We sell kitchen appliances to households that keep fresh, frozen and cut food in one place, in kitchens already built.
We need a free-standing, frost-free multi-door refrigerator-freezer for them.

1. Volume 60,000 a year. Factory cost no more than US$450.
2. The kitchens fix the space: at most 660 mm wide, 1,850 mm high and 720 mm deep over the handles, without the cord.
3. An open door may stand out at most 400 mm from the closed front. Any door must open at least 105° while all others stay shut.
4. At least 440 L gross. Fresh food, vegetables, frozen food, quick freezing and ice each open on their own.
5. An oven tray 430 mm wide must go flat into the fresh-food room. The frozen-food and vegetable containers must lift straight out.
6. Fresh food at 2 to 6 °C, vegetables at 1 to 5 °C, frozen food at -18 °C, in kitchens from 10 to 38 °C. The fresh-food room must not share air with the freezer. No defrosting by hand, and no dew outside.
7. At most 1.3 kWh a day in a 25 °C kitchen.
8. Each shelf carries 200 N, the frozen-food and vegetable containers 250 N each, and each door 100 N of food.
9. Ice cubes made automatically, without a water connection. One box in the fresh-food room held at 0.9 atm or less.
10. White fronts that resist scratches and grease.
11. 220 V, 50 Hz, earthed GB 1002 plug, at most 400 W.
12. Household safety to IEC 60335-2-24, which includes opening any front with no more than 70 N.
13. At most 125 kg. Two people carry it; one person can roll it out to clean behind it.

**Design reasoning**

**Getting 440 litres into the gap**

The space is fixed, so wall thickness decides the room inside. The cabinet is 650 mm wide. Its walls at the mouth are 40 mm at the sides and 38 mm at the roof; the back is 55 mm.

Foam alone would probably miss the energy limit at that thickness. A 10 mm vacuum panel at about 0.004 W/mK insulates like 55 mm of foam at 0.022 W/mK. Replacing the panels with foam would add 45 mm to each side, the back and the roof. Even at the largest outside size allowed, that leaves under 400 L.

Vacuum panels are dear, so cost limits them to seven flat ones in three sizes: four at the sides, two at the back, one in the roof. The fronts have foam only. The back pair leave a 90 mm lane where the drain hoses stay warm.

**Six fronts, and a post that leaves with the door**

One full-width door would stand out about 605 mm when open. Two doors, 297 and 347 mm wide, stand out at most about 305 mm. Below them are two small drawers for ice and quick freezing, then two full-width drawers for frozen food and vegetables.

Two doors need something to seal against where they meet. A fixed post would split the 570 mm mouth into openings too narrow for the 430 mm tray. I therefore hang a folding post, the mullion, on the left door. A torsion spring folds it 96° so that it passes the right door. On closing, a ramp on the ceiling turns it back, steep at first (38°) and then 10°. As the door opens, a steel hook peels it off the gasket magnets. A 4 W heater behind its steel face keeps off dew.

**Doors on pins, drawers on slides**

I take 70 N for a door and 100 N for its food, on a pin 40 mm in front of the cabinet's face. The lower hinge is 2.5 mm S355 steel. It is weakest 16 mm behind the pin, where it is 33 mm wide: 170 × 16 / (33 × 2.5² / 6) = 79 MPa. The shell is only 0.4 mm thick, so the screws enter 5 mm tapped plates, and at the lower hinges a steel brace carries the moment into the foam. A lug on the lower bush stops the door at 121°. A 1.5 N m closer draws it shut.

The large containers must clear the front above them. The freezer bin's rear rim lies 376 mm behind the cabinet's face and the front above projects 69 mm, so the drawer must travel 445 mm. Full-extension slides of 450 mm do it. They are rated 45 kg; food, bin and front come to about 320 N, or 33 kg. One slide size serves all four drawers, which saves cost.

**Glass fronts that can be foamed**

Painted steel would be lighter, but it scratches. I use 3.2 mm back-painted toughened glass on an ABS frame, with foam behind it and a formed inner liner. An elastic polyurethane adhesive lets plastic and glass expand differently.

The gasket has a flat face over a magnet strip and a thin bellows. I reckon on 25 N per metre with a magnet strip of 0.2 T. A large drawer has 2 × (620 + 341) mm of gasket, so that would take 48 N; the slides' closing springs add about 20 N. Such a drawer would need 68 N, very close to the 70 N allowed. The large drawers therefore get a strip of 0.155 T. The pull goes with the square of that, so it falls to about 15 N per metre: 1.92 × 15 + 20 = 49 N.

**Two coils and warm edges**

One coil with a shared duct would be cheaper, but it would mix fresh-food and freezer air. Each of these two rooms gets its own finned aluminium coil, fan and duct. The refrigerant is R600a, about 80 g by estimate. A valve sends it through both coils in turn, or to the freezer's alone while the fresh-food coil thaws by its own fan.

The freezer coil has a 150 W hairpin heater. Its sheath offers about 218 cm², so it carries 0.7 W/cm²; with a flammable refrigerant I want that low. Meltwater runs to a pan in the condenser fan's warm air.

The warm refrigerant line runs behind the front flange and cross strips to keep them dry. Vegetables get freezer air through a motorised flap, and a 2 W heater protects them in a cold kitchen.

**Ice without plumbing, and a box under vacuum**

A pump lifts water from a removable tank in the fresh-food room through a heated pipe into a twelve-cell tray. A geared drive turns the tray 160° against a stop, which twists the cubes out.

The low-pressure box has 330 mm wide ABS walls with outside ribs 18 mm deep every 30 mm. At 0.8 atm each rib would carry 0.6 N/mm, which gives about 4.1 N m at the corners and 14 MPa at the rib's edge. That is high for ABS over years. The pump's pressure switch therefore holds the box between 0.85 and 0.88 atm, which leaves 0.02 atm for the switch's scatter and brings 14 × 0.15 / 0.2 = 10.5 MPa; the pump starts more often for it.

**Processes for 60,000 a year**

- Side panels are roll-formed from coil; this asks for one section throughout. Most other sheet parts are blanked, and folded where needed.
- Liners are vacuum-formed polystyrene. The cabinet's have 1.2° of draft, so wedge-shaped holders give the slides a square seat.
- Frames, bins and coil covers are injection-moulded, with walls mostly of 2 to 3 mm.
- Gaskets and the mullion body are extruded and cut.
- Coils are furnace-brazed. Lock rings join aluminium to copper without a flame.

The two large drawers share one front, and two copies of one moulded half make the partition. Both save tools.

Compressor, fans, pumps, slides, closers, valve, heaters, sensors, glass and vacuum panels are bought.

**Order of assembly**

The shell is joined round the warm line, backing plates, vacuum panels and liners. Pipes and drains go in, the back closes, and foam locks everything. Coils, covers and slides follow, then the interior fittings and the machine room. Fronts are built aside and hung last.

**Check against the brief**

- Cost: not costed; parts, tools and labour have to be priced against the US$450 before release. Shared fronts, partition halves and slides, and few vacuum panels, serve it.
- Size: met. 650 wide, 1,833 high (1,840 with the feet fully out), 709 deep from grip bar to cord bushing; 660, 1,850 and 720 are allowed.
- Doors: stand-out met, 305 mm of the 400 mm allowed. The angle, 121°, is met only where the neighbouring units end at least 60 mm behind the glass: the hinge-side corner swings about 17 mm past the cabinet's side, and a 660 mm gap leaves it 5 mm. Do the units in all your kitchens end that far back?
- Room: met, about 465 L gross without the partitions against the 440 L asked, with five separately opened places.
- Tray: met, 488 mm between the shelf ledges at their narrowest, and about 470 mm between the pockets of the fully open doors.
- Lift-out containers: met, but the freezer bin clears the front above by only 5 mm, which the tolerances of slides and fronts together must not use up, and the front rims of both bins brush the soft gasket by about 2 mm. The small bins must be tipped out.
- Temperatures, defrosting and dew: to be tested. Separate fresh-food air: met; the vegetables do share the freezer's air.
- Energy: to be tested.
- Loads: to be tested. A shelf's glass sees about 13 MPa on average at mid-span (200 N spread over 526 mm, 380 × 4 mm section), and more at its edges.
- Ice and low pressure: to be tested, above all the box's creep and the seat of its vent plug. 10.5 MPa is still a lot for ABS under lasting load; if the walls creep, the ribs must be deeper.
- White fronts: met with glass. The display is sealed behind it and can't be replaced alone.
- Supply: met, rated 320 W against 400 W, with an earthed GB 1002 plug; the parts' ratings add up to 309 W.
- Safety: to be tested. By estimate the large drawers open with 49 N, against the 70 N allowed. Whether their weaker magnet strip still seals has to be tested.
- Mass: to be weighed. I estimate 110 kg with foam at 35 g/L.
- Carrying and rolling: two rear grips and two rear rollers are provided; to be tried.

One more weak spot: by estimate, the mullion can swing out if the left door's edge is pushed faster than about 1.1 m/s. This stays open: the mullion needs a stronger spring, or a catch that holds it folded until it meets the ramp.

design.py (build123d, millimetres) builds the pieces and their assembly, and ends with product, the parts list, where each made piece names the folder of its shop programs. Its other words: bodies: what moves as one, the first standing still; joins: how the copies of a body hold; joints: a tree, each at 0 in the pose drawn; stops: copies that meet at the end of a range; followers: pushed along until they touch; springs: their two ends; cables: drawn only; order: each copy with the way it comes from, and how far; show: about six seconds of the product at work; beside: lies by the product; bends: pressed aside as the other moves; carries: the load of its use; yearly: how many are made in a year; spec: the ratings, loads, sizes and flows of such a product. Part 1 of 4:

FILE: design.py
"""Six-door frost-free refrigerator-freezer. The origin lies on the floor, under the middle of the cabinet's face."""
from functools import cache
from math import acos, atan2, cos, degrees, hypot, radians, sin, tan

from build123d import *


X, Y, Z = Vector(1, 0, 0), Vector(0, 1, 0), Vector(0, 0, 1)
SIDES, CUT, KEEP = (-1, 1), Mode.SUBTRACT, Mode.INTERSECT
WALL, BACKING_T, PILOT, SMALL_PILOT = 2.5, 1.2, 3.2, 2.2  # usual moulded wall; buried screw plates; holes for 4.2 and 2.9 tapping screws

# Steel shell
HALF, BACK, FLOOR, TOP = 325, 629.5, 32, 1823
SKIN, FRONT_FLANGE, REAR_FLANGE, LAP = 0.4, 20, 11, 15
STEP_Y, STEP_Z, COVER_TOP, COVER_T = 410, 240, 234, 0.8
REAR_SCREWS = (18, 188)  # from each end of a side panel
PANEL_T, FOAM_DENSITY = 10, 35  # vacuum panels; grams a litre of rigid polyurethane
SIDE_VIP, BACK_VIP, TOP_VIP = ((40, 600), (250, 940)), (250, (300, 1770)), ((-280, 280), (40, 600))
LANE, HEM, SIDE_BRACE_Y, GRIP_AT, GRIP = 90, 3, (415, 615), (200, 1793), (100, 22, 26)  # the drains run in a warm lane between the back's two vacuum panels

# Liners, strips and partition
BAY, BAY_BACK, LINER_T, LINER_DRAFT = 285, 575, 2.3, 1.2
FRESH, FROZEN, LINER_STEP = (1002, 1785), (72, 930), (365, 280)
SIDE_FLANGE, END_FLANGES = 23, {FRESH: (14, 18), FROZEN: (18, 14)}
SLOPE = tan(radians(LINER_DRAFT))
STRIP_H, STRIP_HALF = 60, HALF - FRONT_FLANGE - 0.3
MIDDLE_Z, CROSSBAR_Z, PARTITION_Z = 966, 788, 411
STRIP_HOLES, STRIP_DROP, UPRIGHT_HOLES, RECESS = (-298, -150, 150, 298), 7, (850, 895), 4.1  # the hot loop lies in the recess behind each strip
CROSSBAR, DIVIDER_W, DIVIDER_BACK, DIVIDER_LOW = (2 * BAY - 2, 40), 35, 470, CROSSBAR_Z + STRIP_H / 2 + 0.3
CROSSBAR_PORTS = [(22, s * (STRIP_H / 2 - WALL - PILOT / 2)) for s in SIDES]  # they take the screws that hold the crossbar's ends to the liner
AIR_Y, AIR_D, RETURN_AT, RETURN_D = 496, 40, (150, 549), 28  # the vegetables' air comes down the duct, and goes back under the evaporator
SEAL_GAP, PARTITION_SEAL, WARMER = 2.8, (4, 24), ((-150, 150), (150, 350))

# Fronts: left and right edge, height, depth of the grip's scoop
SPLIT, DOOR_GAP, DRAWER_GAP, RIM, THIN_RIM = -25, 6, 4, 4.5, 1.5
FACE, REAR, GLASS_T, FRAME_T, PANEL = -69, -12, 3.2, 3, 1.2
DOOR_Z, SMALL_Z, FREEZER_Z, VEGETABLE_Z, DOOR_H, SMALL_H, LARGE_H = 977, 793, 416, 39, 841, 174, 373
FRONTS = {"Left door": (-HALF, SPLIT - DOOR_GAP / 2, DOOR_H, 0), "Right door": (SPLIT + DOOR_GAP / 2, HALF, DOOR_H, 0),
          "Ice drawer": (-HALF, SPLIT - DRAWER_GAP / 2, SMALL_H, 27), "Quick drawer": (SPLIT + DRAWER_GAP / 2, HALF, SMALL_H, 27),
          "Large drawer": (-HALF, HALF, LARGE_H, 40)}
HUNG = {"left door": ("Left door", DOOR_Z), "right door": ("Right door", DOOR_Z), "ice": ("Ice drawer", SMALL_Z), "quick": ("Quick drawer", SMALL_Z),
        "freezer": ("Large drawer", FREEZER_Z), "vegetables": ("Large drawer", VEGETABLE_Z)}
WEB, FRAME_BACK = FACE + GLASS_T + FRAME_T, REAR - PANEL - 0.2  # the back of the web that carries the glass, and of the frame
SCOOP_BACK, SCOOP_RAMP, FINGER, BAR_H, BAR_LAP, NUB_X = -37, 75, 15, 14, 12, 95
DISPLAY_AT, DISPLAY, DISPLAY_HOLES, KEY_AT, KEY = (-276, 255), (44, 60), ((-15, -23), (15, 23)), (10, -16), 12
KICK = (8, 35)
PULL, PULL_X = (140, 20, 16), {"Left door": SPLIT - 100, "Right door": SPLIT + 100}  # finger grooves under the doors
GASKET_INSET, GASKET_SPLIT, GASKET_TOP, GROOVE = 11, 14, 21, 7.5  # the gasket's centre line and the depth of its groove
DYKES, DYKE_W, DYKE_H, DYKE_DRAFT = {"Left door": (-268, -77), "Right door": (24, 268)}, 20, 62, 3
POCKET_Z, POCKET_D, POCKET_H, LUG_Y, LUG_L, LUG_PITCH = (130, 470, 670), 86, 80, 40, 26, 14  # the lowest takes bottles

# Hinges and mullion
PIVOT_X, PIVOT_Y, HINGE_T, HINGE_Z, NOSE, PIN_D, TAIL_D, PIN_BORE = 310, -40, 2.5, 974.5, 12, 8, 7, 4
HINGE_PITCH, HINGE_HOLE, LOWER_SCREWS, TOP_SCREWS_Y, CABLE_Y = 35, 6.5, (260, 961), 76, 12  # the wide holes let a door be set
HINGE_BACKING, BRACE, BRACE_X = (112, 20, 5), (3, 200, 20), 312.5
SOCKET_W, SOCKET_BACK, SOCKET_DEEP, CLOSER, CLOSER_NOSE, SPINDLE_D = 22, 12, 18, (14, 64), 9, 4.2
DOOR_OPEN, STOP_HALF, STOP_R = 121, 29, (14.5, 22.5)  # the stop lug's half angle and radii
MULLION_X, MULLION_Y, MULLION_Z, MULLION_HALF, MULLION_W, MULLION_R = -46, 10, 1389.5, 377.5, 44, 9.5
FOLD, KNUCKLE, HUB, GUIDE_PIN, RAMP, GUIDE_T, HOOK_T, END_FLOAT, LEAD_Z = 96, 8, 8, 22, 10, 10, 1, 1.2, 280
SPRING_R, SPRING_WIRE, SPRING_PITCH, SPRING_TURNS = 5.5, 0.8, 0.85, 8
SPRING_HUB, POST_D, POST_H, POST_LAP = 9, 4, 6, 6  # the spring's arbor, and the post that its long leg passes by POST_LAP
ENTRY, KNEE_X, KNEE_R = 38, -33.5, 25  # the ramp's steep start, and the curve that leads from it
BRACKET_REACH = (MULLION_X - DYKES["Left door"][1] - DYKE_W / 2 + (MULLION_Y - REAR) * tan(radians(DYKE_DRAFT))) * cos(radians(DYKE_DRAFT))
SCREW_PITCH, BRACKET_HOLE, BRACKET_AT, GUIDE_HOLES = 18, 3.8, (20, 36), ((-43, 26), (-21, 26))
BRACKET_HOLES = [(BRACKET_AT[0], BRACKET_AT[1] + s * SCREW_PITCH / 2) for s in SIDES]

# Slides, bins and shelves
RAIL_X, RAIL_Y, RAIL_L, RAIL_H, RAIL_T, RAIL_HOLES = 266, 15, 450, 45, 12.7, (52, 436)
WALL_HOLES, RAIL_BACKING = (*RAIL_HOLES, 84), (2, 40)  # two screws share the pull at the front
STOP_Y = RAIL_Y + 3 + RAIL_L / 2
ARM_T, ARM_H, ARM_HOLES, ARM_KEY, TAB_X, TAB_PITCH, TAB_HOLE = 1.5, 56, (50, 430), 60, 20, 36, 7.5  # the wide holes let a front be set
TAB_DROP = {"Ice drawer": 0, "Quick drawer": 0, "Large drawer": 190}  # how far the tab runs down the front
ARM_Z = {"Ice drawer": 82, "Quick drawer": 82, "Large drawer": 298}
RAILS = {"Ice drawer": (-RAIL_X, SPLIT - DIVIDER_W / 2), "Quick drawer": (SPLIT + DIVIDER_W / 2, RAIL_X), "Large drawer": (-RAIL_X, RAIL_X)}
DRAWERS = ("ice", "quick", "freezer", "vegetables")
BIN_Y, BIN_T, BIN_RIM, BIN_LIP, BIN_RIB, BIN_RIBS = 8, 2.2, 10, 4.5, (1.6, 14), (range(-200, 201, 50), range(-120, 121, 60))
BINS = {"ice": (442, 81), "quick": (442, 81), "freezer": (358, 272), "vegetables": (345, 258)}  # length, depth
LEDGE_Z, LEDGE_X, LEDGE_Y, LEDGE_H, LEDGE_DRAFT = range(1194, 1595, 100), 243, 100, 44, 1.1
SHELF_Z, SHELF_Y, SHELF_HALF, SHELF_T = LEDGE_Z[::2], (115, 495), 269, 4
TRIM_T, LEDGE_SLOPE = 2, tan(radians(LEDGE_DRAFT))

# Vacuum compartment and ice maker
VACUUM, VACUUM_X, VACUUM_Y, VACUUM_T, VACUUM_R, RIB, SEAL_T = (330, 380, 130), 30, 150, 3, 22, 18, 4.5
HOOPS, DOOR_RIBS, PORT, PORT_L, PORT_SCREWS = range(25, 360, 30), range(-140, 141, 40), (100, 20), 9, 72
VACUUM_TABS, HANDLE_PIVOT, HANDLE_Y, HANDLE_T, VENT_Z = ((-174, 100), (174, 100), (-174, 280), (174, 280)), (-15, -6), -31, 1.5, -30
VACUUM_TRAY, TRAY_Y, TRAY_WEBS, HOOK_PLAY = (VACUUM[0] - 44, 340, 80), 175.1, (-100, -40, 40, 100), 0.8
HANDLE_LIFT = round(degrees(acos(9 / hypot(16, 8)) - atan2(8, 16)), 1)  # until the bar's top edge meets the door's rim
ICE_X, ICE_Y, ICE_Z, ICE_CELLS, ICE_PITCH, ICE_TURN, ICE_STOP = -200, 370, 893, (2, 6), (21, 23), 160, 19
ICE_PIN, ICE_FLAT, ICE_SHAFT = 5, (12, 5), 18
ICE_LEG, ICE_HOLES, FEED_Y, TANK, TANK_Y = 76, ((-29, -50), (29, 50)), 430, (80, 250, 110), 235
INTAKE_Y, PUMP_Y, PUMP_Z, PUMP_HOLES, DOCK_T, DOCK_HALF, HOOK_W = 85, 385, 138, 44, 2, 38.5, 30
FILL, FILL_Z, FILL_HEATER_Z, FEELER_AT, FEELER_DIP = (10, 8), (ICE_Z + 24, 1025), (926, 1013), (35, 86, -8), 25

# Cooling and machine room
FIN_T, EVAPORATOR, CONDENSER = 0.2, (50, 8, 48, 170), (30, 4, 60, 168)  # fins: count, pitch, width, height
PASS, CONDENSER_PASS, COIL_Y, HEATER_Y, HEATER_Z, SHIELD_T, SHIELD_Z = 33, 28, -40, -25, (67, 91), 0.5, (50, 112)
COOLER_Z, COOLER, COOLER_D, COOLER_LOW, FINS_Z, FAN_Z, FAN, FAN_T, FAN_PITCH = (460, 1330), (470, 400), 50, -19, 55, 310, 120, 25, 105
COOLER_HOLES, SENSOR_AT, HANGER_X = [(s * 243, z) for s in SIDES for z in (100, 360)], (150, 240), 205
DUCT, DUCT_D, DUCT_T, DUCT_LEG, DUCT_HOOD, DUCT_EARS = ((-215, 215), (200, 392)), 20, 2, 64, (56, 25), [(s * 223, z) for s in SIDES for z in (250, 370)]
TROUGH_W, TROUGH_Z, TROUGH_FALL, TROUGH_EARS, SPOUT_Z, SPOUT, HOSE = 454, (-4, 26), 18, (120, 35), 3, (14.6, 11), (18, 2)
COIL_X, STUB_X, PIPE_Y, LOOP_X, LOOP_Z, DRIER_Y, DRAIN_X, DRAIN_Y = 222, -218, 600, 285, 50, (490, 570), (0, 24), (617.5, 598)
SUCTION_X, SUCTION_TOP, LINK_X, BYPASS_Z, ACCUMULATOR, VALVE_TOP, VALVE_FOOT, COUPLING_L = -110, 1410, -263, 620, (28, 705, 855), 85, (-263, 614), 20
BASE_T, BASE_X, BASE_W, FOOT_Y, ROLLER_Y, ROLLER_D, KICK_SCREW_Y = 2, 295, 50, -45, 560, 28, -22
DECK, COMPRESSOR_AT, MOUNTS, CONDENSER_AT, PAN_AT = FLOOR + 1.5, (-160, 540), (170, 100), (155, 540), (15, 550)
BRACKET_X, BRACKET_T, DISCHARGE_Z, DISCHARGE_END, CABLE_Z, BAFFLE_Y = 119.5, 1.5, 110, 99, 222, 500
BOX_AT, BOX, BOARD, BOARD_HOLES, BOARD_BOSS = (235, 150), (152, 39, 134), (140, 122), (130, 112), 9
SOCKETS = {"loads": (-62, 22), "sensors": (-62, -28), "switches": (-52, -28), "drives": (-8, 46), "mains": (60, -32), "compressor": (60, 0), "heater": (60, 30)}
SOCKET_PINS = {"loads": (20, 2.5), "sensors": (12, 2.5), "switches": (14, 2.5), "drives": (7, 2.5)} | dict.fromkeys(("mains", "compressor", "heater"), (2, 7.92))  # count, pitch
DISPLAY_SOCKET, PAD_PITCH, HARNESS_X, HARNESS_Z = (0, 22), 3.6, 180, 270
CORD_AT, GRIP_NECK, EARTH_AT, PLUG_AT, RING_T = (230, 70), 2.5, (305, 612), (150, 900, 11), 0.75
REED_X, REED_Y, MAGNET_X, FLAP, FLAP_Z = (-82, 29), 16, 303, (7.4, 1.2, 25), (994.8, 1782.2)
DRAWER_REEDS = {"ice": (-1, 42), "quick": (1, 42), "freezer": (1, 224), "vegetables": (1, 224)}  # side, height on the front


def span(middle, size):
    return middle - size / 2, middle + size / 2


def block(xs, ys, zs, mode=Mode.ADD):
    with Locations((min(xs), min(ys), min(zs))):
        Box(*(max(s) - min(s) for s in (xs, ys, zs)), align=Align.MIN, mode=mode)


def rod(points, d, way, length, mode=Mode.ADD):
    with Locations(*[Plane(p, z_dir=way) for p in points]):
        Cylinder(d / 2, length, align=(Align.CENTER, Align.CENTER, Align.MIN), mode=mode)


def seat(point, way):
    """The place of a screw or pin that is driven along way."""
    return Location(Plane(point, z_dir=-Vector(way)))


def pierce(seats, d, depth):
    with Locations(*seats):
        Cylinder(d / 2, depth, align=(Align.CENTER, Align.CENTER, Align.MAX), mode=CUT)


def bore(holes):
    """holes: a seat, a diameter and a depth each."""
    for size in {hole[1:] for hole in holes}:
        pierce([hole[0] for hole in holes if hole[1:] == size], *size)


def tub(xs, ys, zs, way, r=0, draft=1, edge=0, grow=0):
    """A drafted block that narrows along way, with corners r and a rounded far edge; grow offsets all faces but its base."""
    size, middle = (Vector(*(f(s) for s in (xs, ys, zs))) for f in (lambda s: max(s) - min(s), lambda s: sum(s) / 2))
    plane = Plane(middle - way * abs(size.dot(way)) / 2, x_dir=Y if way.X else X, z_dir=way)
    with BuildPart() as body:
        with BuildSketch(plane) as base:
            Rectangle(abs(size.dot(plane.x_dir)) + 2 * grow, abs(size.dot(plane.y_dir)) + 2 * grow)
            if r:
                fillet(base.vertices(), r + grow)
        extrude(amount=abs(size.dot(way)) + grow, taper=draft)
        if edge:
            fillet(body.faces().sort_by(Axis((0, 0, 0), way))[-1].edges(), edge + grow)
    return body.part


def peg(point, d, way, length, draft=1, mode=Mode.ADD):
    with Locations(Plane(point, z_dir=way)):
        Cone(d / 2, d / 2 - length * tan(radians(draft)), length, align=(Align.CENTER, Align.CENTER, Align.MIN), mode=mode)


def hollow(wall, *sizes, **words):
    """A tub as a shell, open at its base."""
    add(tub(*sizes, **words))
    add(tub(*sizes, **words, grow=-wall), mode=CUT)


def folded(plane, points, thickness, ends):
    """Sheet folded along a middle line on plane, between ends along its normal."""
    points, radius = [Vector(p) for p in points], max(thickness, 1)
    ways = [(b - a).normalized() for a, b in zip(points, points[1:])]
    turns = list(zip(ways[:1] + ways, ways + ways[-1:]))
    sides = {s: [p + Z.cross(a + b) * (s * thickness / 2 / (1 + a.dot(b))) for p, (a, b) in zip(points, turns)] for s in SIDES}
    with BuildPart() as sheet:
        with BuildSketch(plane.offset(min(ends))) as section:
            Polygon(*[(p.X, p.Y) for p in sides[-1] + sides[1][::-1]], align=None)
            for s in SIDES:
                for p, (a, b) in zip(sides[s][1:-1], turns[1:]):
                    fillet(section.vertices().sort_by_distance(p)[0], radius + thickness * (a.cross(b).Z * s < 0))
        extrude(amount=max(ends) - min(ends), dir=plane.z_dir)
    return sheet.part


def pipe(points, d, wall, radius):
    """A tube bent at each point."""
    points = [Vector(p) for p in points]
    with BuildPart() as tube:
        with BuildLine() as path:
            at = points[0]
            for a, b, c in zip(points, points[1:], points[2:]):
                way = (b - a).normalized()
                reach = radius * tan(radians(way.get_angle(c - b)) / 2)
                if (b - way * reach - at).length > 0.01:
                    Line(at, b - way * reach)
                at = b + (c - b).normalized() * reach
                TangentArc(b - way * reach, at, tangent=way)
            Line(at, points[-1])
        with BuildSketch(Plane(points[0], z_dir=points[1] - points[0])):
            Circle(d / 2)
            if wall:
                Circle(d / 2 - wall, mode=CUT)
        sweep(path=path.line)
    return tube.part


def stack(kind):
    """The length of a block of fins."""
    return (kind[0] - 1) * kind[1] + FIN_T


def in_wall(side, y, z):
    """The seat of a probe in a liner's side wall."""
    return seat((side * (BAY - (y - SKIN) * SLOPE), y, z), (side, SLOPE, 0))


def tab_seats(name, y):
    """The seats of a front's screws, from its lower edge."""
    return [seat((x - s * (RAIL_T + TAB_X), y, ARM_Z[name] + z), -Y) for x, s in zip(RAILS[name], SIDES) for z in (-TAB_PITCH / 2 - TAB_DROP[name], TAB_PITCH / 2)]


def on_dyke(x, side, y, z):
    """A place on a dyke's drafted side; its x points out of the dyke."""
    return Pos(x + side * (DYKE_W / 2 - y * tan(radians(DYKE_DRAFT))), REAR + y, z) * Rot(0, 0, 90 - side * (90 - DYKE_DRAFT))


# Places
FLIP, MIDDLE = Rot(0, 180, 0), (FLOOR + TOP) / 2
ON_FLOOR, ON_CEILING, ON_ICE_CEILING = (Pos(0, SKIN, z) * Rot(s * LINER_DRAFT, 0, 0) for z, s in ((FRESH[0], 1), (FRESH[1], -1), (FROZEN[1], -1)))
SLIDES = [Pos(x, 0, HUNG[d][1] + ARM_Z[HUNG[d][0]]) * turn for d in DRAWERS for x, turn in zip(RAILS[HUNG[d][0]], (Rot(), FLIP))]
ARMS = [p * Pos(RAIL_T, 0, 0) for p in SLIDES]
WALL_SLIDES, INNER_SLIDES = [SLIDES[0], *SLIDES[3:]], SLIDES[1:3]
ON_WALL = Pos(RAIL_X - BAY - LINER_T, SKIN, 0) * Rot(0, 0, -LINER_DRAFT)
BACK_VIPS = [Pos(s * (LANE + BACK_VIP[0]) / 2, 0, 0) for s in SIDES]
GRIPS = [Pos(s * GRIP_AT[0], BACK + SKIN, GRIP_AT[1]) for s in SIDES]
HINGE_BRACES = [Pos(s * BRACE_X, SKIN + HINGE_BACKING[2], LOWER_SCREWS[1]) for s in SIDES]
RAIL_BACKINGS = [p * ON_WALL for p in WALL_SLIDES] + [ON_ICE_CEILING * Pos(SPLIT, 0, LINER_T) * Rot(0, 90, 0)]
HINGE_BACKINGS = [Pos(s * LOWER_SCREWS[0], SKIN, LOWER_SCREWS[1]) * Rot(-90, 0, 0) for s in SIDES] + [Pos(s * PIVOT_X, TOP_SCREWS_Y, TOP - SKIN) * Rot(180, 0, 90) for s in SIDES]
BRACKETS = [Pos(MULLION_X, MULLION_Y, MULLION_Z + s * MULLION_HALF) * Rot(0, 0, DYKE_DRAFT) * Rot(90 + s * 90, 0, 0) for s in SIDES]
MULLION_AT, BODY_HALF = Pos(MULLION_X, MULLION_Y, MULLION_Z - END_FLOAT / 2), MULLION_HALF - HUB - 0.1 - WALL - END_FLOAT / 2
CAPS = [MULLION_AT * Pos(0, 0, s * (BODY_HALF + WALL)) * Rot(90 - s * 90, 0, 0) for s in SIDES]
LEAD_HOLES = [Pos(0, 0, LEAD_Z) * Rot(0, 0, 132) * seat((MULLION_R, 0, 0), -X),  # in the mullion's nose and in the door's dyke
              on_dyke(DYKES["Left door"][1], 1, MULLION_Y - REAR, MULLION_AT.position.Z + LEAD_Z) * seat((1, 0, 0), -X)]
CLOSERS = [Pos(s * PIVOT_X, PIVOT_Y, DOOR_Z) for s in SIDES]
POCKET_Y, DYKE_T = REAR + POCKET_D / 2 + 4, PANEL * (cos(radians(DYKE_DRAFT)) + sin(radians(DYKE_DRAFT)))
LUGS = {door: [on_dyke(x, s, LUG_Y, z) for z in POCKET_Z for x, s in zip(xs, (1, -1))] for door, xs in DYKES.items()}
DOOR_MAGNETS = [on_dyke(x, s, REED_Y - REAR, DOOR_Z + DOOR_H - 58) for x, s in zip((DYKES["Left door"][1], DYKES["Right door"][0]), SIDES)]
DOOR_MAGNETS += [Pos(s * MAGNET_X, REAR + DYKE_T - PANEL, HUNG[d][1] + z) * Rot(0, s * 90, 0) * Rot(0, 0, 90) for d, (s, z) in DRAWER_REEDS.items()]  # each lies parallel to its reed
PARTITION_LUGS = [Pos(s * 100, BAY_BACK, PARTITION_Z - STRIP_H / 2) * Rot(0, 0, -90) for s in SIDES]
COOLERS = [Pos(0, BAY_BACK, z) for z in COOLER_Z]
COIL_Z, CONDENSER_Z = [HEATER_Z[1] + 18.5 + PASS * k for k in range(4)], [LOOP_Z + CONDENSER_PASS * k for k in range(6)]
HANGERS = [c * Pos(0, 0, sum(COIL_Z) / 4) * turn for c in COOLERS for turn in (FLIP, Rot())]
END_PLATES = [Pos(*CONDENSER_AT, 0) * Rot(0, 0, turn) for turn in (180, 0)]
FANS = [c * seat((0, -COOLER_D, FAN_Z), -Y) for c in COOLERS] + [Pos(BRACKET_X - FAN_T, CONDENSER_AT[1], sum(CONDENSER_Z) / 6) * Rot(0, 90, 0)]
VACUUM_AT = Pos(VACUUM_X, VACUUM_Y, FRESH[0] + (VACUUM_Y - SKIN) * SLOPE + RIB + VACUUM[2] / 2)
UNDER_VACUUM = Pos(0, 0, -VACUUM[2] / 2 - RIB) * Rot(LINER_DRAFT, 0, 0)
ICE_AT, TANK_AT = Pos(ICE_X, ICE_Y, ICE_Z), ON_FLOOR * Pos(ICE_X, TANK_Y, DOCK_T + TANK[2])
ON_ICE_BRACKET = Pos(0, 0, FROZEN[1] - (ICE_Y - SKIN) * SLOPE - ICE_Z) * Rot(-LINER_DRAFT, 0, 0)
PUMP_AT, LAMP_AT = ON_FLOOR * Pos(ICE_X, PUMP_Y, DOCK_T), ON_CEILING * Pos(0, 90, 0)
BOX_PLACE = Pos(BOX_AT[0], STEP_Y + SKIN / 2, BOX_AT[1])
BOARD_PLACE = BOX_PLACE * Pos(0, BOX[1] - WALL - BOARD_BOSS, 0) * Rot(90, 0, 0)
DISPLAY_PLACE = Pos(DISPLAY_AT[0], WEB + 1.8, DOOR_Z + DISPLAY_AT[1]) * Rot(90, 0, 0)

SENSORS = [c * seat((SENSOR_AT[0], 0, SENSOR_AT[1]), Y) for c in COOLERS] + [seat((200, BAY_BACK, 340), Y), in_wall(1, 300, 600), in_wall(1, 300, 1328)]  # two coils, three rooms
REEDS = [ON_CEILING * seat((x, REED_Y, 0), Z) for x in REED_X] + [in_wall(s, REED_Y, HUNG[d][1] + z) for d, (s, z) in DRAWER_REEDS.items()]

GROMMETS = {  # hole, bore, groove as fitted, places
    "Cooler grommet": (16, 12, LINER_T, [c * seat((HARNESS_X, 0, HARNESS_Z), Y) for c in COOLERS]),
    "Liner grommet": (12, 8, 3, [seat((x, BAY_BACK, z), Y) for x, z in ((RETURN_AT[0], 360), (ICE_X, 880), (HARNESS_X, 1100))]),
    "Roof grommet": (16, 12, 1.5, [seat((HARNESS_X, PIPE_Y, STEP_Z - SKIN / 2), Z), seat((BRACKET_X + BRACKET_T, BAFFLE_Y, CABLE_Z), -X)]),  # in the roof, and in the fan's bracket
    "Hinge grommet": (12, 8, 3, [Pos(-PIVOT_X, CABLE_Y, TOP + HINGE_T)]),
}
MOUNT_XY = [(COMPRESSOR_AT[0] + a * MOUNTS[0] / 2, COMPRESSOR_AT[1] + b * MOUNTS[1] / 2) for a in SIDES for b in SIDES]
FAN_CORNERS = [(s * FAN_PITCH / 2, s * FAN_PITCH / 2) for s in SIDES]
TERMINALS = [Pos(*EARTH_AT, DECK + k * RING_T) * Rot(0, 0, 180 - 45 * k) for k in range(3)]
BOARD_CORNERS = [(a * BOARD_HOLES[0] / 2, b * BOARD_HOLES[1] / 2) for a in SIDES for b in SIDES]
REAR_X = HALF - 7.5
FLANGE_BACKINGS = [Pos(s * REAR_X, BACK - SKIN, z) for z in (FLOOR + sum(REAR_SCREWS) / 2, TOP - sum(REAR_SCREWS) / 2) for s in SIDES]

# Screws: size and places; machine screws without a locking nut carry a locking patch
SCREWS = {
    "Back screw": ("TAPPING 2.9x9.5", [seat((s * REAR_X, BACK + SKIN, TOP - z), -Y) for s in SIDES for z in REAR_SCREWS]),
    "Rear cover screw": ("TAPPING 2.9x9.5", [seat((s * REAR_X, BACK + COVER_T, FLOOR + z), -Y) for s in SIDES for z in REAR_SCREWS]),
    "Strip screw": ("TAPPING 2.9x9.5", [seat((x, 0, z - STRIP_DROP), Y) for z in (PARTITION_Z, CROSSBAR_Z) for x in STRIP_HOLES]),
    "Upright screw": ("TAPPING 2.9x9.5", [seat((SPLIT, 0, z), Y) for z in UPRIGHT_HOLES]),
    "Kick screw": ("TAPPING 2.9x9.5", [seat((s * BASE_X, KICK_SCREW_Y, KICK[1]), -Z) for s in SIDES]),
    "Bracket screw": ("TAPPING 2.9x9.5", [b * seat((3 - (z + 0.25) * tan(radians(0.5)) - BRACKET_REACH, -s * y, z), -X) for b, s in zip(BRACKETS, SIDES) for y, z in BRACKET_HOLES]),
    "Guide screw": ("TAPPING 2.9x16", [ON_CEILING * seat((x, y, -GUIDE_T - HOOK_T), Z) for x, y in GUIDE_HOLES]),
    "Lamp screw": ("TAPPING 2.9x9.5", [LAMP_AT * seat((s * 110, 0, -2), Z) for s in SIDES]),
    "Drive screw": ("TAPPING 2.9x9.5", [ICE_AT * seat((s * 29, ICE_LEG - 1, 0), Y) for s in SIDES]),
    "Ice screw": ("TAPPING 2.9x9.5", [ICE_AT * ON_ICE_BRACKET * seat((x, y, -1), Z) for x, y in ICE_HOLES]),
    "Board screw": ("TAPPING 2.9x9.5", [BOARD_PLACE * Pos(x, y, 1.6) for x, y in BOARD_CORNERS]),
    "Display screw": ("TAPPING 2.9x9.5", [DISPLAY_PLACE * Pos(x, y, 1.6) for x, y in DISPLAY_HOLES]),
    "Pump screw": ("TAPPING 2.9x13", [PUMP_AT * Pos(x, 0, 3) for x in span(0, PUMP_HOLES)]),
    "Port screw": ("TAPPING 2.9x9.5", [VACUUM_AT * seat((x, VACUUM[1] + PORT_L + 2, PORT[1]), -Y) for x in span(PORT[0], PORT_SCREWS)]),
    "Slide screw": ("LOW 4.2x32", [p * seat((1.2, y, 0), -X) for p in WALL_SLIDES for y in WALL_HOLES]),
    "Duct screw": ("TAPPING 2.9x9.5", [c * seat((x, -COOLER_D - WALL - DUCT_T, z), Y) for c in COOLERS for x, z in DUCT_EARS]),
    "Trough screw": ("TAPPING 2.9x9.5", [c * seat((s * TROUGH_EARS[0], -2, TROUGH_EARS[1]), Y) for c in COOLERS for s in SIDES]),
    "Hanger screw": ("TAPPING 4.2x13", [p * seat((HANGER_X, -1, 0), Y) for p in HANGERS]),
    "Condenser screw": ("TAPPING 4.2x9.5", [p * Pos(s * 16, stack(CONDENSER) / 2 + 11, DECK + BRACKET_T) for p in END_PLATES for s in SIDES]),
    "Valve screw": ("TAPPING 4.2x9.5", [Pos(*VALVE_FOOT, DECK + 1.5)]),
    "Divider screw": ("TAPPING 4.2x13", [ON_ICE_CEILING * seat((SPLIT, y, -WALL), Z) for y in RAIL_HOLES]),
    "Front screw": ("FLANGE 4.2x13", [Pos(0, 0, HUNG[d][1]) * p for d in DRAWERS for p in tab_seats(HUNG[d][0], REAR + ARM_T)]),
    "Crossbar screw": ("FLANGE 4.2x13", [in_wall(s, y, CROSSBAR_Z + z) * Pos(0, 0, -LINER_T) * FLIP for s in SIDES for y, z in CROSSBAR_PORTS]),
    "Cooler screw": ("TAPPING 4.2x13", [c * seat((x, -WALL, z), Y) for c in COOLERS for x, z in COOLER_HOLES]),
    "Fan screw": ("FAN 5x13", [f * seat((x, y, z), w) for f, z, w in zip(FANS, (-WALL, -WALL, FAN_T + BRACKET_T), (Z, Z, -Z)) for x, y in FAN_CORNERS]),
    "Vacuum screw": ("TAPPING 4.2x13", [VACUUM_AT * UNDER_VACUUM * Pos(x, y, VACUUM_T) for x, y in VACUUM_TABS]),
    "Box screw": ("TAPPING 4.2x13", [BOX_PLACE * seat((0, WALL, s * (BOX[2] / 2 + 7)), -Y) for s in SIDES]),
    "Base screw": ("TAPPING 4.2x9.5", [seat((s * BASE_X, y, FLOOR - BASE_T), Z) for s in SIDES for y in (530, 595)]),
    "Foot screw": ("TAPPING 4.2x9.5", [seat((BRACKET_X - 13, CONDENSER_AT[1] + s * 72, DECK + BRACKET_T), -Z) for s in SIDES]),
    "Pan screw": ("TAPPING 4.2x9.5", [seat((PAN_AT[0], PAN_AT[1] - 78, DECK + 2), -Z)]),
    "Earth screw": ("ISO7045 M4x12", [seat((*EARTH_AT, FLOOR - BASE_T), Z)]),
    "Mount screw": ("ISO7045 M6x8", [seat((x, y, FLOOR), Z) for x, y in MOUNT_XY]),
    "Hinge screw": ("ISO7045 M5x12", [b * seat((k * HINGE_PITCH, 0, -SKIN - HINGE_T - 2 * (n > 1 and k < 0)), Z) for n, b in enumerate(HINGE_BACKINGS) for k in (-1, 0, 1)]),
    "Slide bolt": ("LOW M4x40", [INNER_SLIDES[0] * seat((1.2, y, 0), -X) for y in RAIL_HOLES]),
}
SEATS = {name: seats for name, (size, seats) in SCREWS.items()}


def behind(name, depth):
    return [p * Pos(0, 0, -depth) for p in SEATS[name]]


# Steel plates that give tapping screws their thread, by the piece that they are taped to until the foam holds them
COOLER_PLATES, HANGER_PLATES, TROUGH_PLATES = behind("Cooler screw", WALL + LINER_T), behind("Hanger screw", 1 + LINER_T), behind("Trough screw", 2 + LINER_T)
PLATES = {
    "Screw backing": {"Left door liner-1": [b * seat((-BRACKET_REACH - DYKE_T, -s * y, z), -X) for b, s in zip(BRACKETS, SIDES) for y, z in BRACKET_HOLES],
                      "Lower liner-1": [p for p in behind("Strip screw", SKIN + LINER_T) if abs(p.position.X) > BAY] + behind("Ice screw", 1 + LINER_T) + TROUGH_PLATES[:2],
                      "Upper liner-1": behind("Guide screw", HOOK_T + GUIDE_T + LINER_T) + behind("Lamp screw", 2 + LINER_T) + behind("Pump screw", 3 + DOCK_T + LINER_T) + TROUGH_PLATES[2:]},
    "Screw plate": {"Lower liner-1": COOLER_PLATES[:4] + HANGER_PLATES[:2], "Bottom panel-1": behind("Box screw", WALL + SKIN),
                    "Upper liner-1": COOLER_PLATES[4:] + behind("Vacuum screw", VACUUM_T + LINER_T) + HANGER_PLATES[2:]},
}

# Pipes: corner points, diameter, wall, bend radius
STUB_Y, RUN_Y, EDGE_X, LOOP_END, LOOP_HALF = BAY_BACK - 9, span(CONDENSER_AT[1], 156), HALF - 5, DRIER_Y[0] + 10, 15
INLET_Z, OUTLET_Z = (COOLER_Z[0] + COIL_Z[0], COOLER_Z[1] + COIL_Z[3]), (COOLER_Z[0] + COIL_Z[3], COOLER_Z[1] + COIL_Z[0])  # the freezer's coil is fed from below, and so keeps its liquid
HAIRPINS = {PARTITION_Z: -270, CROSSBAR_Z: -270, LOWER_SCREWS[1] + 1: -190}  # behind each cross strip: height, and where it turns back
UPRIGHT_RUN = [(SPLIT + s * 10, z) for s in SIDES for z in (CROSSBAR_Z + LOOP_HALF, FROZEN[1] - 12)[::-s]]
SPLICE, FERRULE = (EDGE_X, 1100), (2.9, 2.1, 20)  # the hot loop is longer than a bar of tube
STRIP_LOOP = [(LOOP_X, LOOP_Z), (EDGE_X, LOOP_Z),
              *[p for z, x in HAIRPINS.items() for p in [(EDGE_X, z - LOOP_HALF), (x, z - LOOP_HALF), (x, z + LOOP_HALF), *UPRIGHT_RUN * (z == CROSSBAR_Z), (EDGE_X, z + LOOP_HALF)]], SPLICE]
FLANGE_LOOP = [SPLICE, (EDGE_X, TOP - 11), (-EDGE_X, TOP - 11), (-EDGE_X, LOOP_Z), (-LOOP_X, LOOP_Z)]
NOZZLE = (PUMP_AT * Pos(0, 14, PUMP_Z)).position


def in_back(*corners):
    return [(x, PIPE_Y, z) for x, z in corners]


def drain(n):
    """It falls to the back panel, which keeps it from freezing, and comes forward again over the pan."""
    x, z = DRAIN_X[n], COOLER_Z[n] + SPOUT_Z
    return [(0, BAY_BACK, z), (0, BAY_BACK + 20, z), (x, DRAIN_Y[0], z - 25 - x), (x, DRAIN_Y[0], 300), (x, DRAIN_Y[1], 265), (x, DRAIN_Y[1], 90)], *HOSE, 14


PIPES = {  # both capillaries lie along the suction pipe, and warm it
    "Evaporator coil": ([(STUB_X, -11, COIL_Z[3]), (STUB_X, COIL_Y, COIL_Z[3]), *[(s * COIL_X, COIL_Y, COIL_Z[k]) for s, k in ((1, 3), (1, 2), (-1, 2), (-1, 1), (1, 1), (1, 0))],
                         (STUB_X, COIL_Y, COIL_Z[0]), (STUB_X, -11, COIL_Z[0])], 8, 1, PASS / 2),
    "Discharge pipe": ([(x, RUN_Y[1], z) for x, z in ((-55, DISCHARGE_Z), (-20, DISCHARGE_Z), (-20, 215), (25, 215), (25, 100), (70, 100), (70, CONDENSER_Z[5]), (DISCHARGE_END - 1, CONDENSER_Z[5]))], 6, 0.7, 12),
    "Condenser coil": ([(DISCHARGE_END + 1, RUN_Y[1], CONDENSER_Z[5]), *[(CONDENSER_AT[0], y, CONDENSER_Z[k]) for k in range(5, -1, -1) for y in RUN_Y[::1 - 2 * (k % 2)]],
                        (LOOP_X, RUN_Y[1], LOOP_Z), (LOOP_X, LOOP_END + 2, LOOP_Z)], 6, 0.9, CONDENSER_PASS / 2),
    "Strip loop": ([(LOOP_X, LOOP_END, LOOP_Z), *[(x, SKIN + 2, z) for x, z in STRIP_LOOP]], 4, 0.5, 10),
    "Flange loop": ([*[(x, SKIN + 2, z) for x, z in FLANGE_LOOP], (-LOOP_X, LOOP_END, LOOP_Z)], 4, 0.5, 10),
    "Capillary": ([*in_back((4 - LOOP_X, VALVE_TOP - 8), (4 - LOOP_X, 210), (SUCTION_X + 4, 210), (SUCTION_X + 4, 1460), (60, 1460), (60, 1760), (STUB_X, 1760), (STUB_X, INLET_Z[1])),
                   (STUB_X, STUB_Y, INLET_Z[1])], 2, 0.6, 11),
    "Bypass capillary": (in_back((-4 - LOOP_X, VALVE_TOP - 8), (-4 - LOOP_X, 216), (SUCTION_X - 4, 216), (SUCTION_X - 4, SUCTION_TOP - 4), (STUB_X + 4, SUCTION_TOP - 4), (STUB_X + 4, 880),
                                 (-160, 880), (-160, BYPASS_Z), (LINK_X + 1, BYPASS_Z)), 2, 0.6, 11),
    "Link pipe": ([(STUB_X, STUB_Y, OUTLET_Z[1]), *in_back((STUB_X, OUTLET_Z[1]), (LINK_X, OUTLET_Z[1]), (LINK_X, INLET_Z[0]), (STUB_X, INLET_Z[0])), (STUB_X, STUB_Y, INLET_Z[0])], 6, 0.6, 15),
    "Suction pipe": ([*in_back((STUB_X, ACCUMULATOR[2] - 10), (STUB_X, SUCTION_TOP), (SUCTION_X, SUCTION_TOP), (SUCTION_X, 222)),
                      *[(SUCTION_X, y, z) for y, z in ((428, 222), (428, 150), (462, 150))]], 6, 0.6, 15),
    "Lower drain hose": drain(0), "Upper drain hose": drain(1),
    "Intake pipe": ([(0, INTAKE_Y, 6 - TANK[2]), *[(0, y, PUMP_Z - TANK[2]) for y in (INTAKE_Y, PUMP_Y - TANK_Y - 7)]], 8, 0.8, 16),
    "Feed hose": ([NOZZLE, (ICE_X, FEED_Y, NOZZLE.Z), (ICE_X, FEED_Y, FILL_Z[1] - 20)], 8, 1.5, 20),
}
BYPASS_HOLE = (seat((LINK_X + 3, PIPE_Y, BYPASS_Z), -X), 2.1, 2.5)
COUPLINGS = {  # lock-ring connectors, which join aluminium to copper without a flame: the two tubes, places
    "Coil coupling": (8, 6, [seat((STUB_X, STUB_Y - 1, z), -Y) for z in (INLET_Z[0], *OUTLET_Z)]),
    "Capillary coupling": (8, 2, [seat((STUB_X, STUB_Y - 1, INLET_Z[1]), -Y)]),
    "Discharge coupling": (6, 6, [seat((DISCHARGE_END, RUN_Y[1], CONDENSER_Z[5]), X)]),
    "Loop coupling": (6, 4, [seat((LOOP_X, LOOP_END + 1, LOOP_Z), Y)]),
}


def make_pipe(name):
    return pipe(*PIPES[name])


def make_link_pipe():
    with BuildPart() as link:
        add(make_pipe("Link pipe"))
        bore([BYPASS_HOLE])
    return link.part


def make_coupling(first, second):
    """Drawn as pressed; the first tube comes from -z."""
    with BuildPart() as coupling:
        rod([(0, 0, -COUPLING_L / 2)], first + 4, Z, COUPLING_L)
        chamfer(coupling.edges().filter_by(GeomType.CIRCLE), 0.5)
        rod([(0, 0, -1)], first, -Z, COUPLING_L, CUT)
        rod([(0, 0, 1)], second, Z, COUPLING_L, CUT)
        rod([(0, 0, -1)], second - 0.6, Z, 2, CUT)
    return coupling.part


@cache
def make_screw(size):
    d, length = map(float, size.split()[1].lstrip("M").split("x"))
    head, high = {"LOW": (8, 1.8), "FAN": (9, 2.5), "FLANGE": (12, 3)}.get(size.split()[0]) or {2.9: (5.5, 2.4), 4: (8, 3.1), 4.2: (8, 3.5), 5: (9.5, 3.7), 6: (12, 4.6)}[d]
    with BuildPart() as screw:
        rod([(0, 0, 0)], head, Z, high)
        chamfer(screw.edges().sort_by(Axis.Z)[-1], high * 0.4)
        rod([(0, 0, 0)], d, -Z, length)
    return screw.part


def make_bush(d, bore, length):
    """A plain sleeve or pin on z = 0."""
    with BuildPart() as bush:
        rod([(0, 0, 0)], d, Z, length)
        if bore:
            rod([(0, 0, 0)], bore, Z, length, CUT)
    return bush.part


def make_slab(xs, ys, zs, holes=(), d=0):
    """A flat plate, with holes at seats."""
    with BuildPart() as slab:
        block(xs, ys, zs)
        if holes:
            pierce(holes, d, 20)
    return slab.part


def make_nut(d, flats, high):
    with BuildPart() as nut:
        with BuildSketch():
            RegularPolygon(flats / 2, 6, major_radius=False)
            Circle(d / 2, mode=CUT)
        extrude(amount=high)
    return nut.part


def make_lock_nut():
    """ISO 10511 M4."""
    with BuildPart() as nut:
        add(make_nut(4, 7, 3.2))
        add(make_bush(6.6, 4, 5))
    return nut.part


def make_grommet(hole, bore, panel):
    wide, lip = {12: 15, 16: 20}[hole], 2
    with BuildPart() as grommet:
        rod([(0, 0, 0), (0, 0, -panel - lip)], wide, Z, lip)
        fillet(grommet.edges().filter_by(GeomType.CIRCLE), 0.4 * lip)
        rod([(0, 0, 0)], hole, -Z, panel)
        rod([(0, 0, lip)], bore, -Z, panel + 2 * lip, CUT)
    return grommet.part

def make_rivet(d, grip):
    with BuildPart() as rivet:
        with BuildSketch(Plane.XZ):
            Polygon((0, 0.6 * d), (0.875 * d, 0), (d / 2, 0), (d / 2, -grip), (0.875 * d, -grip), (0, -grip - 0.6 * d), align=None)
        revolve()
    return rivet.part


# Cabinet
def make_side_panel():
    half, mid = (TOP - FLOOR) / 2, SKIN / 2
    with BuildPart() as panel:
        add(folded(Plane.XY, [(FRONT_FLANGE, mid), (mid, mid), (mid, BACK - mid), (REAR_FLANGE, BACK - mid)], SKIN, (-half, half)))
        rod([(HALF - REAR_X, BACK, s * (half - z)) for s in SIDES for z in REAR_SCREWS], 3.2, -Y, 2, CUT)
    return panel.part

def make_top_panel():
    z, x = TOP - SKIN / 2, HALF - 1.5 * SKIN
    with BuildPart() as panel:
        block(span(0, 2 * HALF - 4), (1.5, BACK - 1.5), (TOP - SKIN, TOP))
        add(folded(Plane.YZ, [(SKIN / 2, TOP - 30), (SKIN / 2, z), (BACK - SKIN / 2, z), (BACK - SKIN / 2, TOP - LAP)], SKIN, (-STRIP_HALF, STRIP_HALF)))
        add(folded(Plane.XZ, [(-x, TOP - LAP), (-x, z), (x, z), (x, TOP - LAP)], SKIN, (-10, 10 - BACK)))
        pierce(SEATS["Hinge screw"][6:], 5.5, 8)
        rod([(-PIVOT_X, CABLE_Y, TOP)], 12, -Z, 2, CUT)  # the display's cable
    return panel.part


def make_bottom_panel():
    z, x = FLOOR + SKIN / 2, HALF - 1.5 * SKIN
    with BuildPart() as panel:
        add(folded(Plane.YZ, [(1.5, z), (STEP_Y, z), (STEP_Y, STEP_Z), (BACK - SKIN, STEP_Z)], SKIN, span(0, 2 * HALF - 4)))
        add(folded(Plane.YZ, [(SKIN / 2, FLOOR + 32), (SKIN / 2, z), (20, z)], SKIN, (-STRIP_HALF, STRIP_HALF)))
        add(folded(Plane.XZ, [(-x, FLOOR + LAP), (-x, z), (x, z), (x, FLOOR + LAP)], SKIN, (-40, 40 - STEP_Y)))
        with BuildSketch(Plane.XZ.offset(-STEP_Y)):  # slots for the flange loop
            with Locations(*[(s * LOOP_X, LOOP_Z + 9) for s in SIDES]):
                SlotCenterToCenter(18, 6, rotation=90)
        extrude(amount=1, both=True, mode=CUT)
        pierce(SEATS["Box screw"], 4.5, 5)
        pierce(GROMMETS["Roof grommet"][3][:1], 16, 3)
        for xs in (span(SUCTION_X, 14), (DRAIN_X[0] - 11, DRAIN_X[1] + 11)):  # notches for the pipes, which the foam shuts
            block(xs, (PIPE_Y - 13, BACK), span(STEP_Z, 2), CUT)
    return panel.part


HEM_X = HALF - 3 * SKIN


def make_back_panel():
    """Its long edges are hemmed for the hands; the foam keeps it flat."""
    with BuildPart() as panel:
        with BuildSketch(Plane.XY.offset(COVER_TOP + 0.5)):
            with Locations((0, BACK + 2 * SKIN)):
                SlotCenterToCenter(2 * HEM_X, 4 * SKIN)
                SlotCenterToCenter(2 * HEM_X, 2 * SKIN, mode=CUT)
                Rectangle(2 * (HEM_X - HEM), 2, align=(Align.CENTER, Align.MIN), mode=CUT)
        extrude(amount=TOP - COVER_TOP - 0.5)
        pierce(SEATS["Back screw"], 3.2, 2)
        with BuildSketch(Plane.XZ.offset(-BACK)):
            with Locations(*[(s * GRIP_AT[0], GRIP_AT[1]) for s in SIDES]):
                RectangleRounded(GRIP[0] + 0.4, GRIP[2] + 0.4, 6.2)
        extrude(amount=-SKIN, mode=CUT)
    return panel.part


GRIP_CUP = (span(0, GRIP[0]), (-GRIP[1], 0), span(0, GRIP[2]), -Y, 6, 1, 3)


def make_carrying_grip():
    with BuildPart() as grip:
        add(tub(span(0, GRIP[0] + 12), (0, 2), span(0, GRIP[2] + 12), Y, 10))
        add(tub(*GRIP_CUP))
        add(Pos(0, 2, 0) * tub(GRIP_CUP[0], (-GRIP[1] - 2, 0), *GRIP_CUP[2:], -2), mode=CUT)
    return grip.part


def make_side_brace():
    """It ties a base rail's rear end and its roller to the side panel and the machine room's roof, and covers the panel's lower edge."""
    low, high, top = BASE_X + (BASE_W + BACKING_T) / 2, HALF - SKIN - BACKING_T / 2, STEP_Z - (SKIN + BACKING_T) / 2
    with BuildPart() as brace:
        add(folded(Plane.XZ, [(low, 7), (low, 22), (high, 30), (high, top), (high - 24, top)], BACKING_T, span(0, SIDE_BRACE_Y[1] - SIDE_BRACE_Y[0])))
        rod([(BASE_X, s * (ROLLER_Y - sum(SIDE_BRACE_Y) / 2), ROLLER_D / 2) for s in SIDES], 6.2, X, BASE_W, CUT)
    return brace.part


def make_rear_cover():
    with BuildPart() as cover:
        add(make_slab(span(0, 2 * HALF - 2), (BACK, BACK + COVER_T), (FLOOR + 2, COVER_TOP), SEATS["Rear cover screw"], 3.2))
        with BuildSketch(Plane.XZ.offset(-BACK)):
            with Locations((-180, 156), (217, 156)):  # air comes in on the right and leaves past the compressor
                with GridLocations(48, 13, 4, 10):
                    SlotOverall(41, 7.5)
            add(Pos(*CORD_AT) * (Circle(6, mode=Mode.PRIVATE) & Rectangle(12, 10.8, mode=Mode.PRIVATE)))  # for a strain relief bushing 12 x 10.8
        extrude(amount=-COVER_T, mode=CUT)
    return cover.part


def ledge(grow):
    """The rear trim of a shelf at z = 0 lies on it."""
    top = (BACK - SHELF_Y[1] - 1.5) * LEDGE_SLOPE - TRIM_T
    with BuildPart() as bar:
        add(tub(span(0, 80), (LEDGE_Y, BACK), (top - LEDGE_H, top), -Y, draft=LEDGE_DRAFT, grow=-grow))
        fillet([e for e in bar.edges() if e.center().Y < BACK - 1], 10 - grow)
    return bar.part


@cache
def liner_form(zs, grow):
    """The room inside a liner, on its flange; grow gives the liner's outside."""
    low, high, back = zs[0] - grow, zs[1] + grow, BAY_BACK + grow
    corners = [(back, high - back * SLOPE), (back, low + back * SLOPE)]
    if zs == FROZEN:  # stepped over the machine room
        y, z = LINER_STEP[0] + grow, LINER_STEP[1] - grow
        corners[1:] = [(back, z + (back - y) * SLOPE), (y, z), (y, low + y * SLOPE)]
    with BuildPart() as form:
        with BuildSketch(Plane.YZ) as side:
            Polygon((SKIN, high), *[(y, z + SKIN * SLOPE * (1 if z > sum(zs) / 2 else -1)) for y, z in corners], (SKIN, low), align=None)
            for y, z in corners:
                fillet(side.vertices().sort_by_distance((y, z, 0))[0], 30 + (-grow if abs(y - back) > 1 and z > 200 else grow))
        extrude(amount=HALF, both=True)
        with BuildSketch():
            Polygon(*[(s * (BAY + grow - (y - SKIN) * SLOPE), y) for s, y in ((1, SKIN), (1, BACK), (-1, BACK), (-1, SKIN))], align=None)
        extrude(amount=TOP, mode=KEEP)
        fillet([e for f in form.faces() if abs(f.normal_at().X) > 0.9 for e in f.edges() if e.center().Y > 1], 20 + grow)
        block(span(0, 2 * (BAY + 160)), (-10, SKIN + grow), (zs[0] - 160, zs[1] + 160))
        fillet(form.faces().filter_by(Axis.Y).sort_by(Axis.Y)[1].inner_wires()[0].edges(), 8 - grow)
        if zs == FRESH:  # ledges for the shelves
            add(at([Pos(s * (LEDGE_X + 40), 0, z) for s in SIDES for z in LEDGE_Z], ledge(grow)), mode=CUT)
            fillet(form.edges(Select.NEW), 5.5 + grow)
    return form.part


def liner_holes(zs):
    """Seat, diameter and depth of each hole that is pierced after forming."""
    n = int(zs == FRESH)
    holes = [(COOLERS[n] * seat((x, -1, z), Y), d) for x, z, d in ((STUB_X, COIL_Z[0], 8), (STUB_X, COIL_Z[3], 8), (0, SPOUT_Z, HOSE[0]), (HARNESS_X, HARNESS_Z, 16))]
    holes += [(seat((ICE_X, FEED_Y, zs[1 - n] + (12 if n else -12)), -Z if n else Z), FILL[0] + 2 * n)]
    for d, seats in ((12, [p * Pos(0, 0, 1) for p in GROMMETS["Liner grommet"][3]]), (6, SENSORS), (8, REEDS), (4.5, SEATS["Cooler screw"] + SEATS["Hanger screw"]), (3.2, SEATS["Trough screw"])):
        holes += [(p, d) for p in seats if zs[0] < p.position.Z < zs[1]]
    if n:
        holes += [(p, 4.5) for p in SEATS["Vacuum screw"]] + [(p, 3.2) for p in SEATS["Guide screw"] + SEATS["Lamp screw"] + SEATS["Pump screw"]] + [(LAMP_AT * seat((80, 0, -1), Z), 6)]
    else:
        holes += [(p, 4.5) for p in SEATS["Slide screw"] + SEATS["Divider screw"] + behind("Crossbar screw", -1)] + [(p, 3.2) for p in SEATS["Ice screw"] + SEATS["Strip screw"] if abs(p.position.X) > 160]
        holes += [(p * seat((1, s * LUG_PITCH / 2, -5), -X), 4) for p in PARTITION_LUGS for s in SIDES]
    notches = [(seat((BAY + SIDE_FLANGE, SKIN + 1.5, z + s * LOOP_HALF), -X), 6, SIDE_FLANGE + 5) for z in HAIRPINS if zs[0] < z < zs[1] for s in SIDES]  # for the hot loop
    return [(p, d, 26) for p, d in holes] + notches


def make_liner(zs):
    with BuildPart() as liner:
        add(liner_form(zs, LINER_T))
        add(liner_form(zs, 0), mode=CUT)
        block(span(0, 2 * (BAY + SIDE_FLANGE)), (0, BACK), (zs[0] - END_FLANGES[zs][0], zs[1] + END_FLANGES[zs][1]), KEEP)
        bore(liner_holes(zs))
    return liner.part


def make_side_vacuum_panel():
    return make_slab(span(0, PANEL_T), *SIDE_VIP)


def make_back_vacuum_panel():
    return make_slab(span(0, BACK_VIP[0]), (BACK - PANEL_T, BACK), BACK_VIP[1])


def make_top_vacuum_panel():
    return make_slab(*TOP_VIP, (TOP - SKIN - PANEL_T, TOP - SKIN))


SIDE_VIPS = [Pos(s * (HALF - SKIN - PANEL_T / 2), 0, z) for z in (0, 735) for s in SIDES]  # under and over the hinge's brace


def foam_room():
    """All that lies between the shell and the liners."""
    with BuildPart() as room:
        block(span(0, 2 * (HALF - SKIN)), (SKIN + LINER_T, BACK), (FLOOR + SKIN, TOP - SKIN))
        block(span(0, 2 * HALF), (0, 5), (0, TOP), CUT)  # a rebate for the hot loop
        for zs in ((LOOP_Z + 3, FROZEN[1] + END_FLANGES[FROZEN][1]), (FRESH[0] - END_FLANGES[FRESH][0], TOP - 14)):
            block(span(0, 2 * (BAY + SIDE_FLANGE)), (SKIN + LINER_T, 5), zs)
        for z in (PARTITION_Z, CROSSBAR_Z):
            for s in SIDES:
                block((BAY, HALF), (0, 5), span(z + s * LOOP_HALF, 6), CUT)
        for s in SIDES:
            block(span(s * (LOOP_X + 4), 16), (0, 14), span(LOOP_Z, 6), CUT)
        add([make_slab(span(0, 2 * HALF), (STEP_Y - SKIN / 2, BACK), (0, STEP_Z + SKIN / 2)), liner_form(FRESH, LINER_T), liner_form(FROZEN, LINER_T), make_top_vacuum_panel(),
             *at(BACK_VIPS, make_back_vacuum_panel()), *at(SIDE_VIPS, make_side_vacuum_panel()), *at(GRIPS, tub(*GRIP_CUP))], mode=CUT)
        pierce(SEATS["Back screw"], SMALL_PILOT, 11)
        pierce(SEATS["Box screw"], PILOT, 14)
    return room.part


def buried():
    """The pipes, harness, plates and screw heads that the foam closes round."""
    pipes = [pipe(points, max(d + 0.2, 4), 0, radius) for points, d, wall, radius in map(PIPES.get, ("Capillary", "Bypass capillary", "Link pipe", "Suction pipe", "Lower drain hose", "Upper drain hose"))]
    runs = [seat((s * LOOP_X, 0, LOOP_Z), -Y) * make_bush(4.2, 0, STEP_Y) for s in SIDES] + [Pos(HARNESS_X, PIPE_Y, STEP_Z) * make_bush(12, 0, FRESH[1] + 20 - STEP_Z)]
    return [*pipes, *runs, make_accumulator(0), Pos(ICE_X, FEED_Y, FILL_Z[0]) * make_bush(FILL[0] + 2.1, 0, FILL_Z[1] - FILL_Z[0]),
            *at(HINGE_BRACES, make_hinge_brace()), *at(HINGE_BACKINGS, make_hinge_backing(())), *at(RAIL_BACKINGS, make_rail_backing(())),
            *at(behind("Crossbar screw", 1), make_bush(12.2, 0, 4.1))]


FOAM_HOLES = [(p, PILOT, 33) for p in SEATS["Slide screw"]] + [(p, PILOT, 14) for p in SEATS["Cooler screw"] + SEATS["Hanger screw"] + SEATS["Divider screw"]]
FOAM_HOLES += [(p, SMALL_PILOT, 11) for p in SEATS["Strip screw"] if abs(p.position.X) > BAY]


def make_cabinet_foam():
    with BuildPart() as foam:
        add(foam_room())
        for thing in buried():
            add(thing, mode=CUT)
        bore(FOAM_HOLES)
    return foam.part


def make_middle_strip():
    return make_slab((-STRIP_HALF, STRIP_HALF), (0, SKIN), span(MIDDLE_Z, STRIP_H), SEATS["Hinge screw"][:6], 5.5)


def make_front_strip():
    return make_slab((-STRIP_HALF, STRIP_HALF), (0, SKIN), span(0, STRIP_H), [seat((x, 0, -STRIP_DROP), Y) for x in STRIP_HOLES], 3.2)


def make_upright_strip():
    return make_slab(span(SPLIT, 2 * GASKET_SPLIT + 14), (0, SKIN), (CROSSBAR_Z + STRIP_H / 2 + 0.2, MIDDLE_Z - STRIP_H / 2 - 0.2), SEATS["Upright screw"], 3.2)


BACKING_HOLES = [Pos(k * HINGE_PITCH, 0, HINGE_BACKING[2]) for k in (-1, 0, 1)]  # tapped M5


def make_hinge_backing(holes=BACKING_HOLES):
    return make_slab(span(0, HINGE_BACKING[0]), span(0, HINGE_BACKING[1]), (0, HINGE_BACKING[2]), holes, 5)


def make_hinge_brace():
    """It stands behind a lower hinge's backing, and spreads the door's moment into the foam."""
    return make_slab(span(0, BRACE[0]), (0, BRACE[1]), span(0, BRACE[2]))
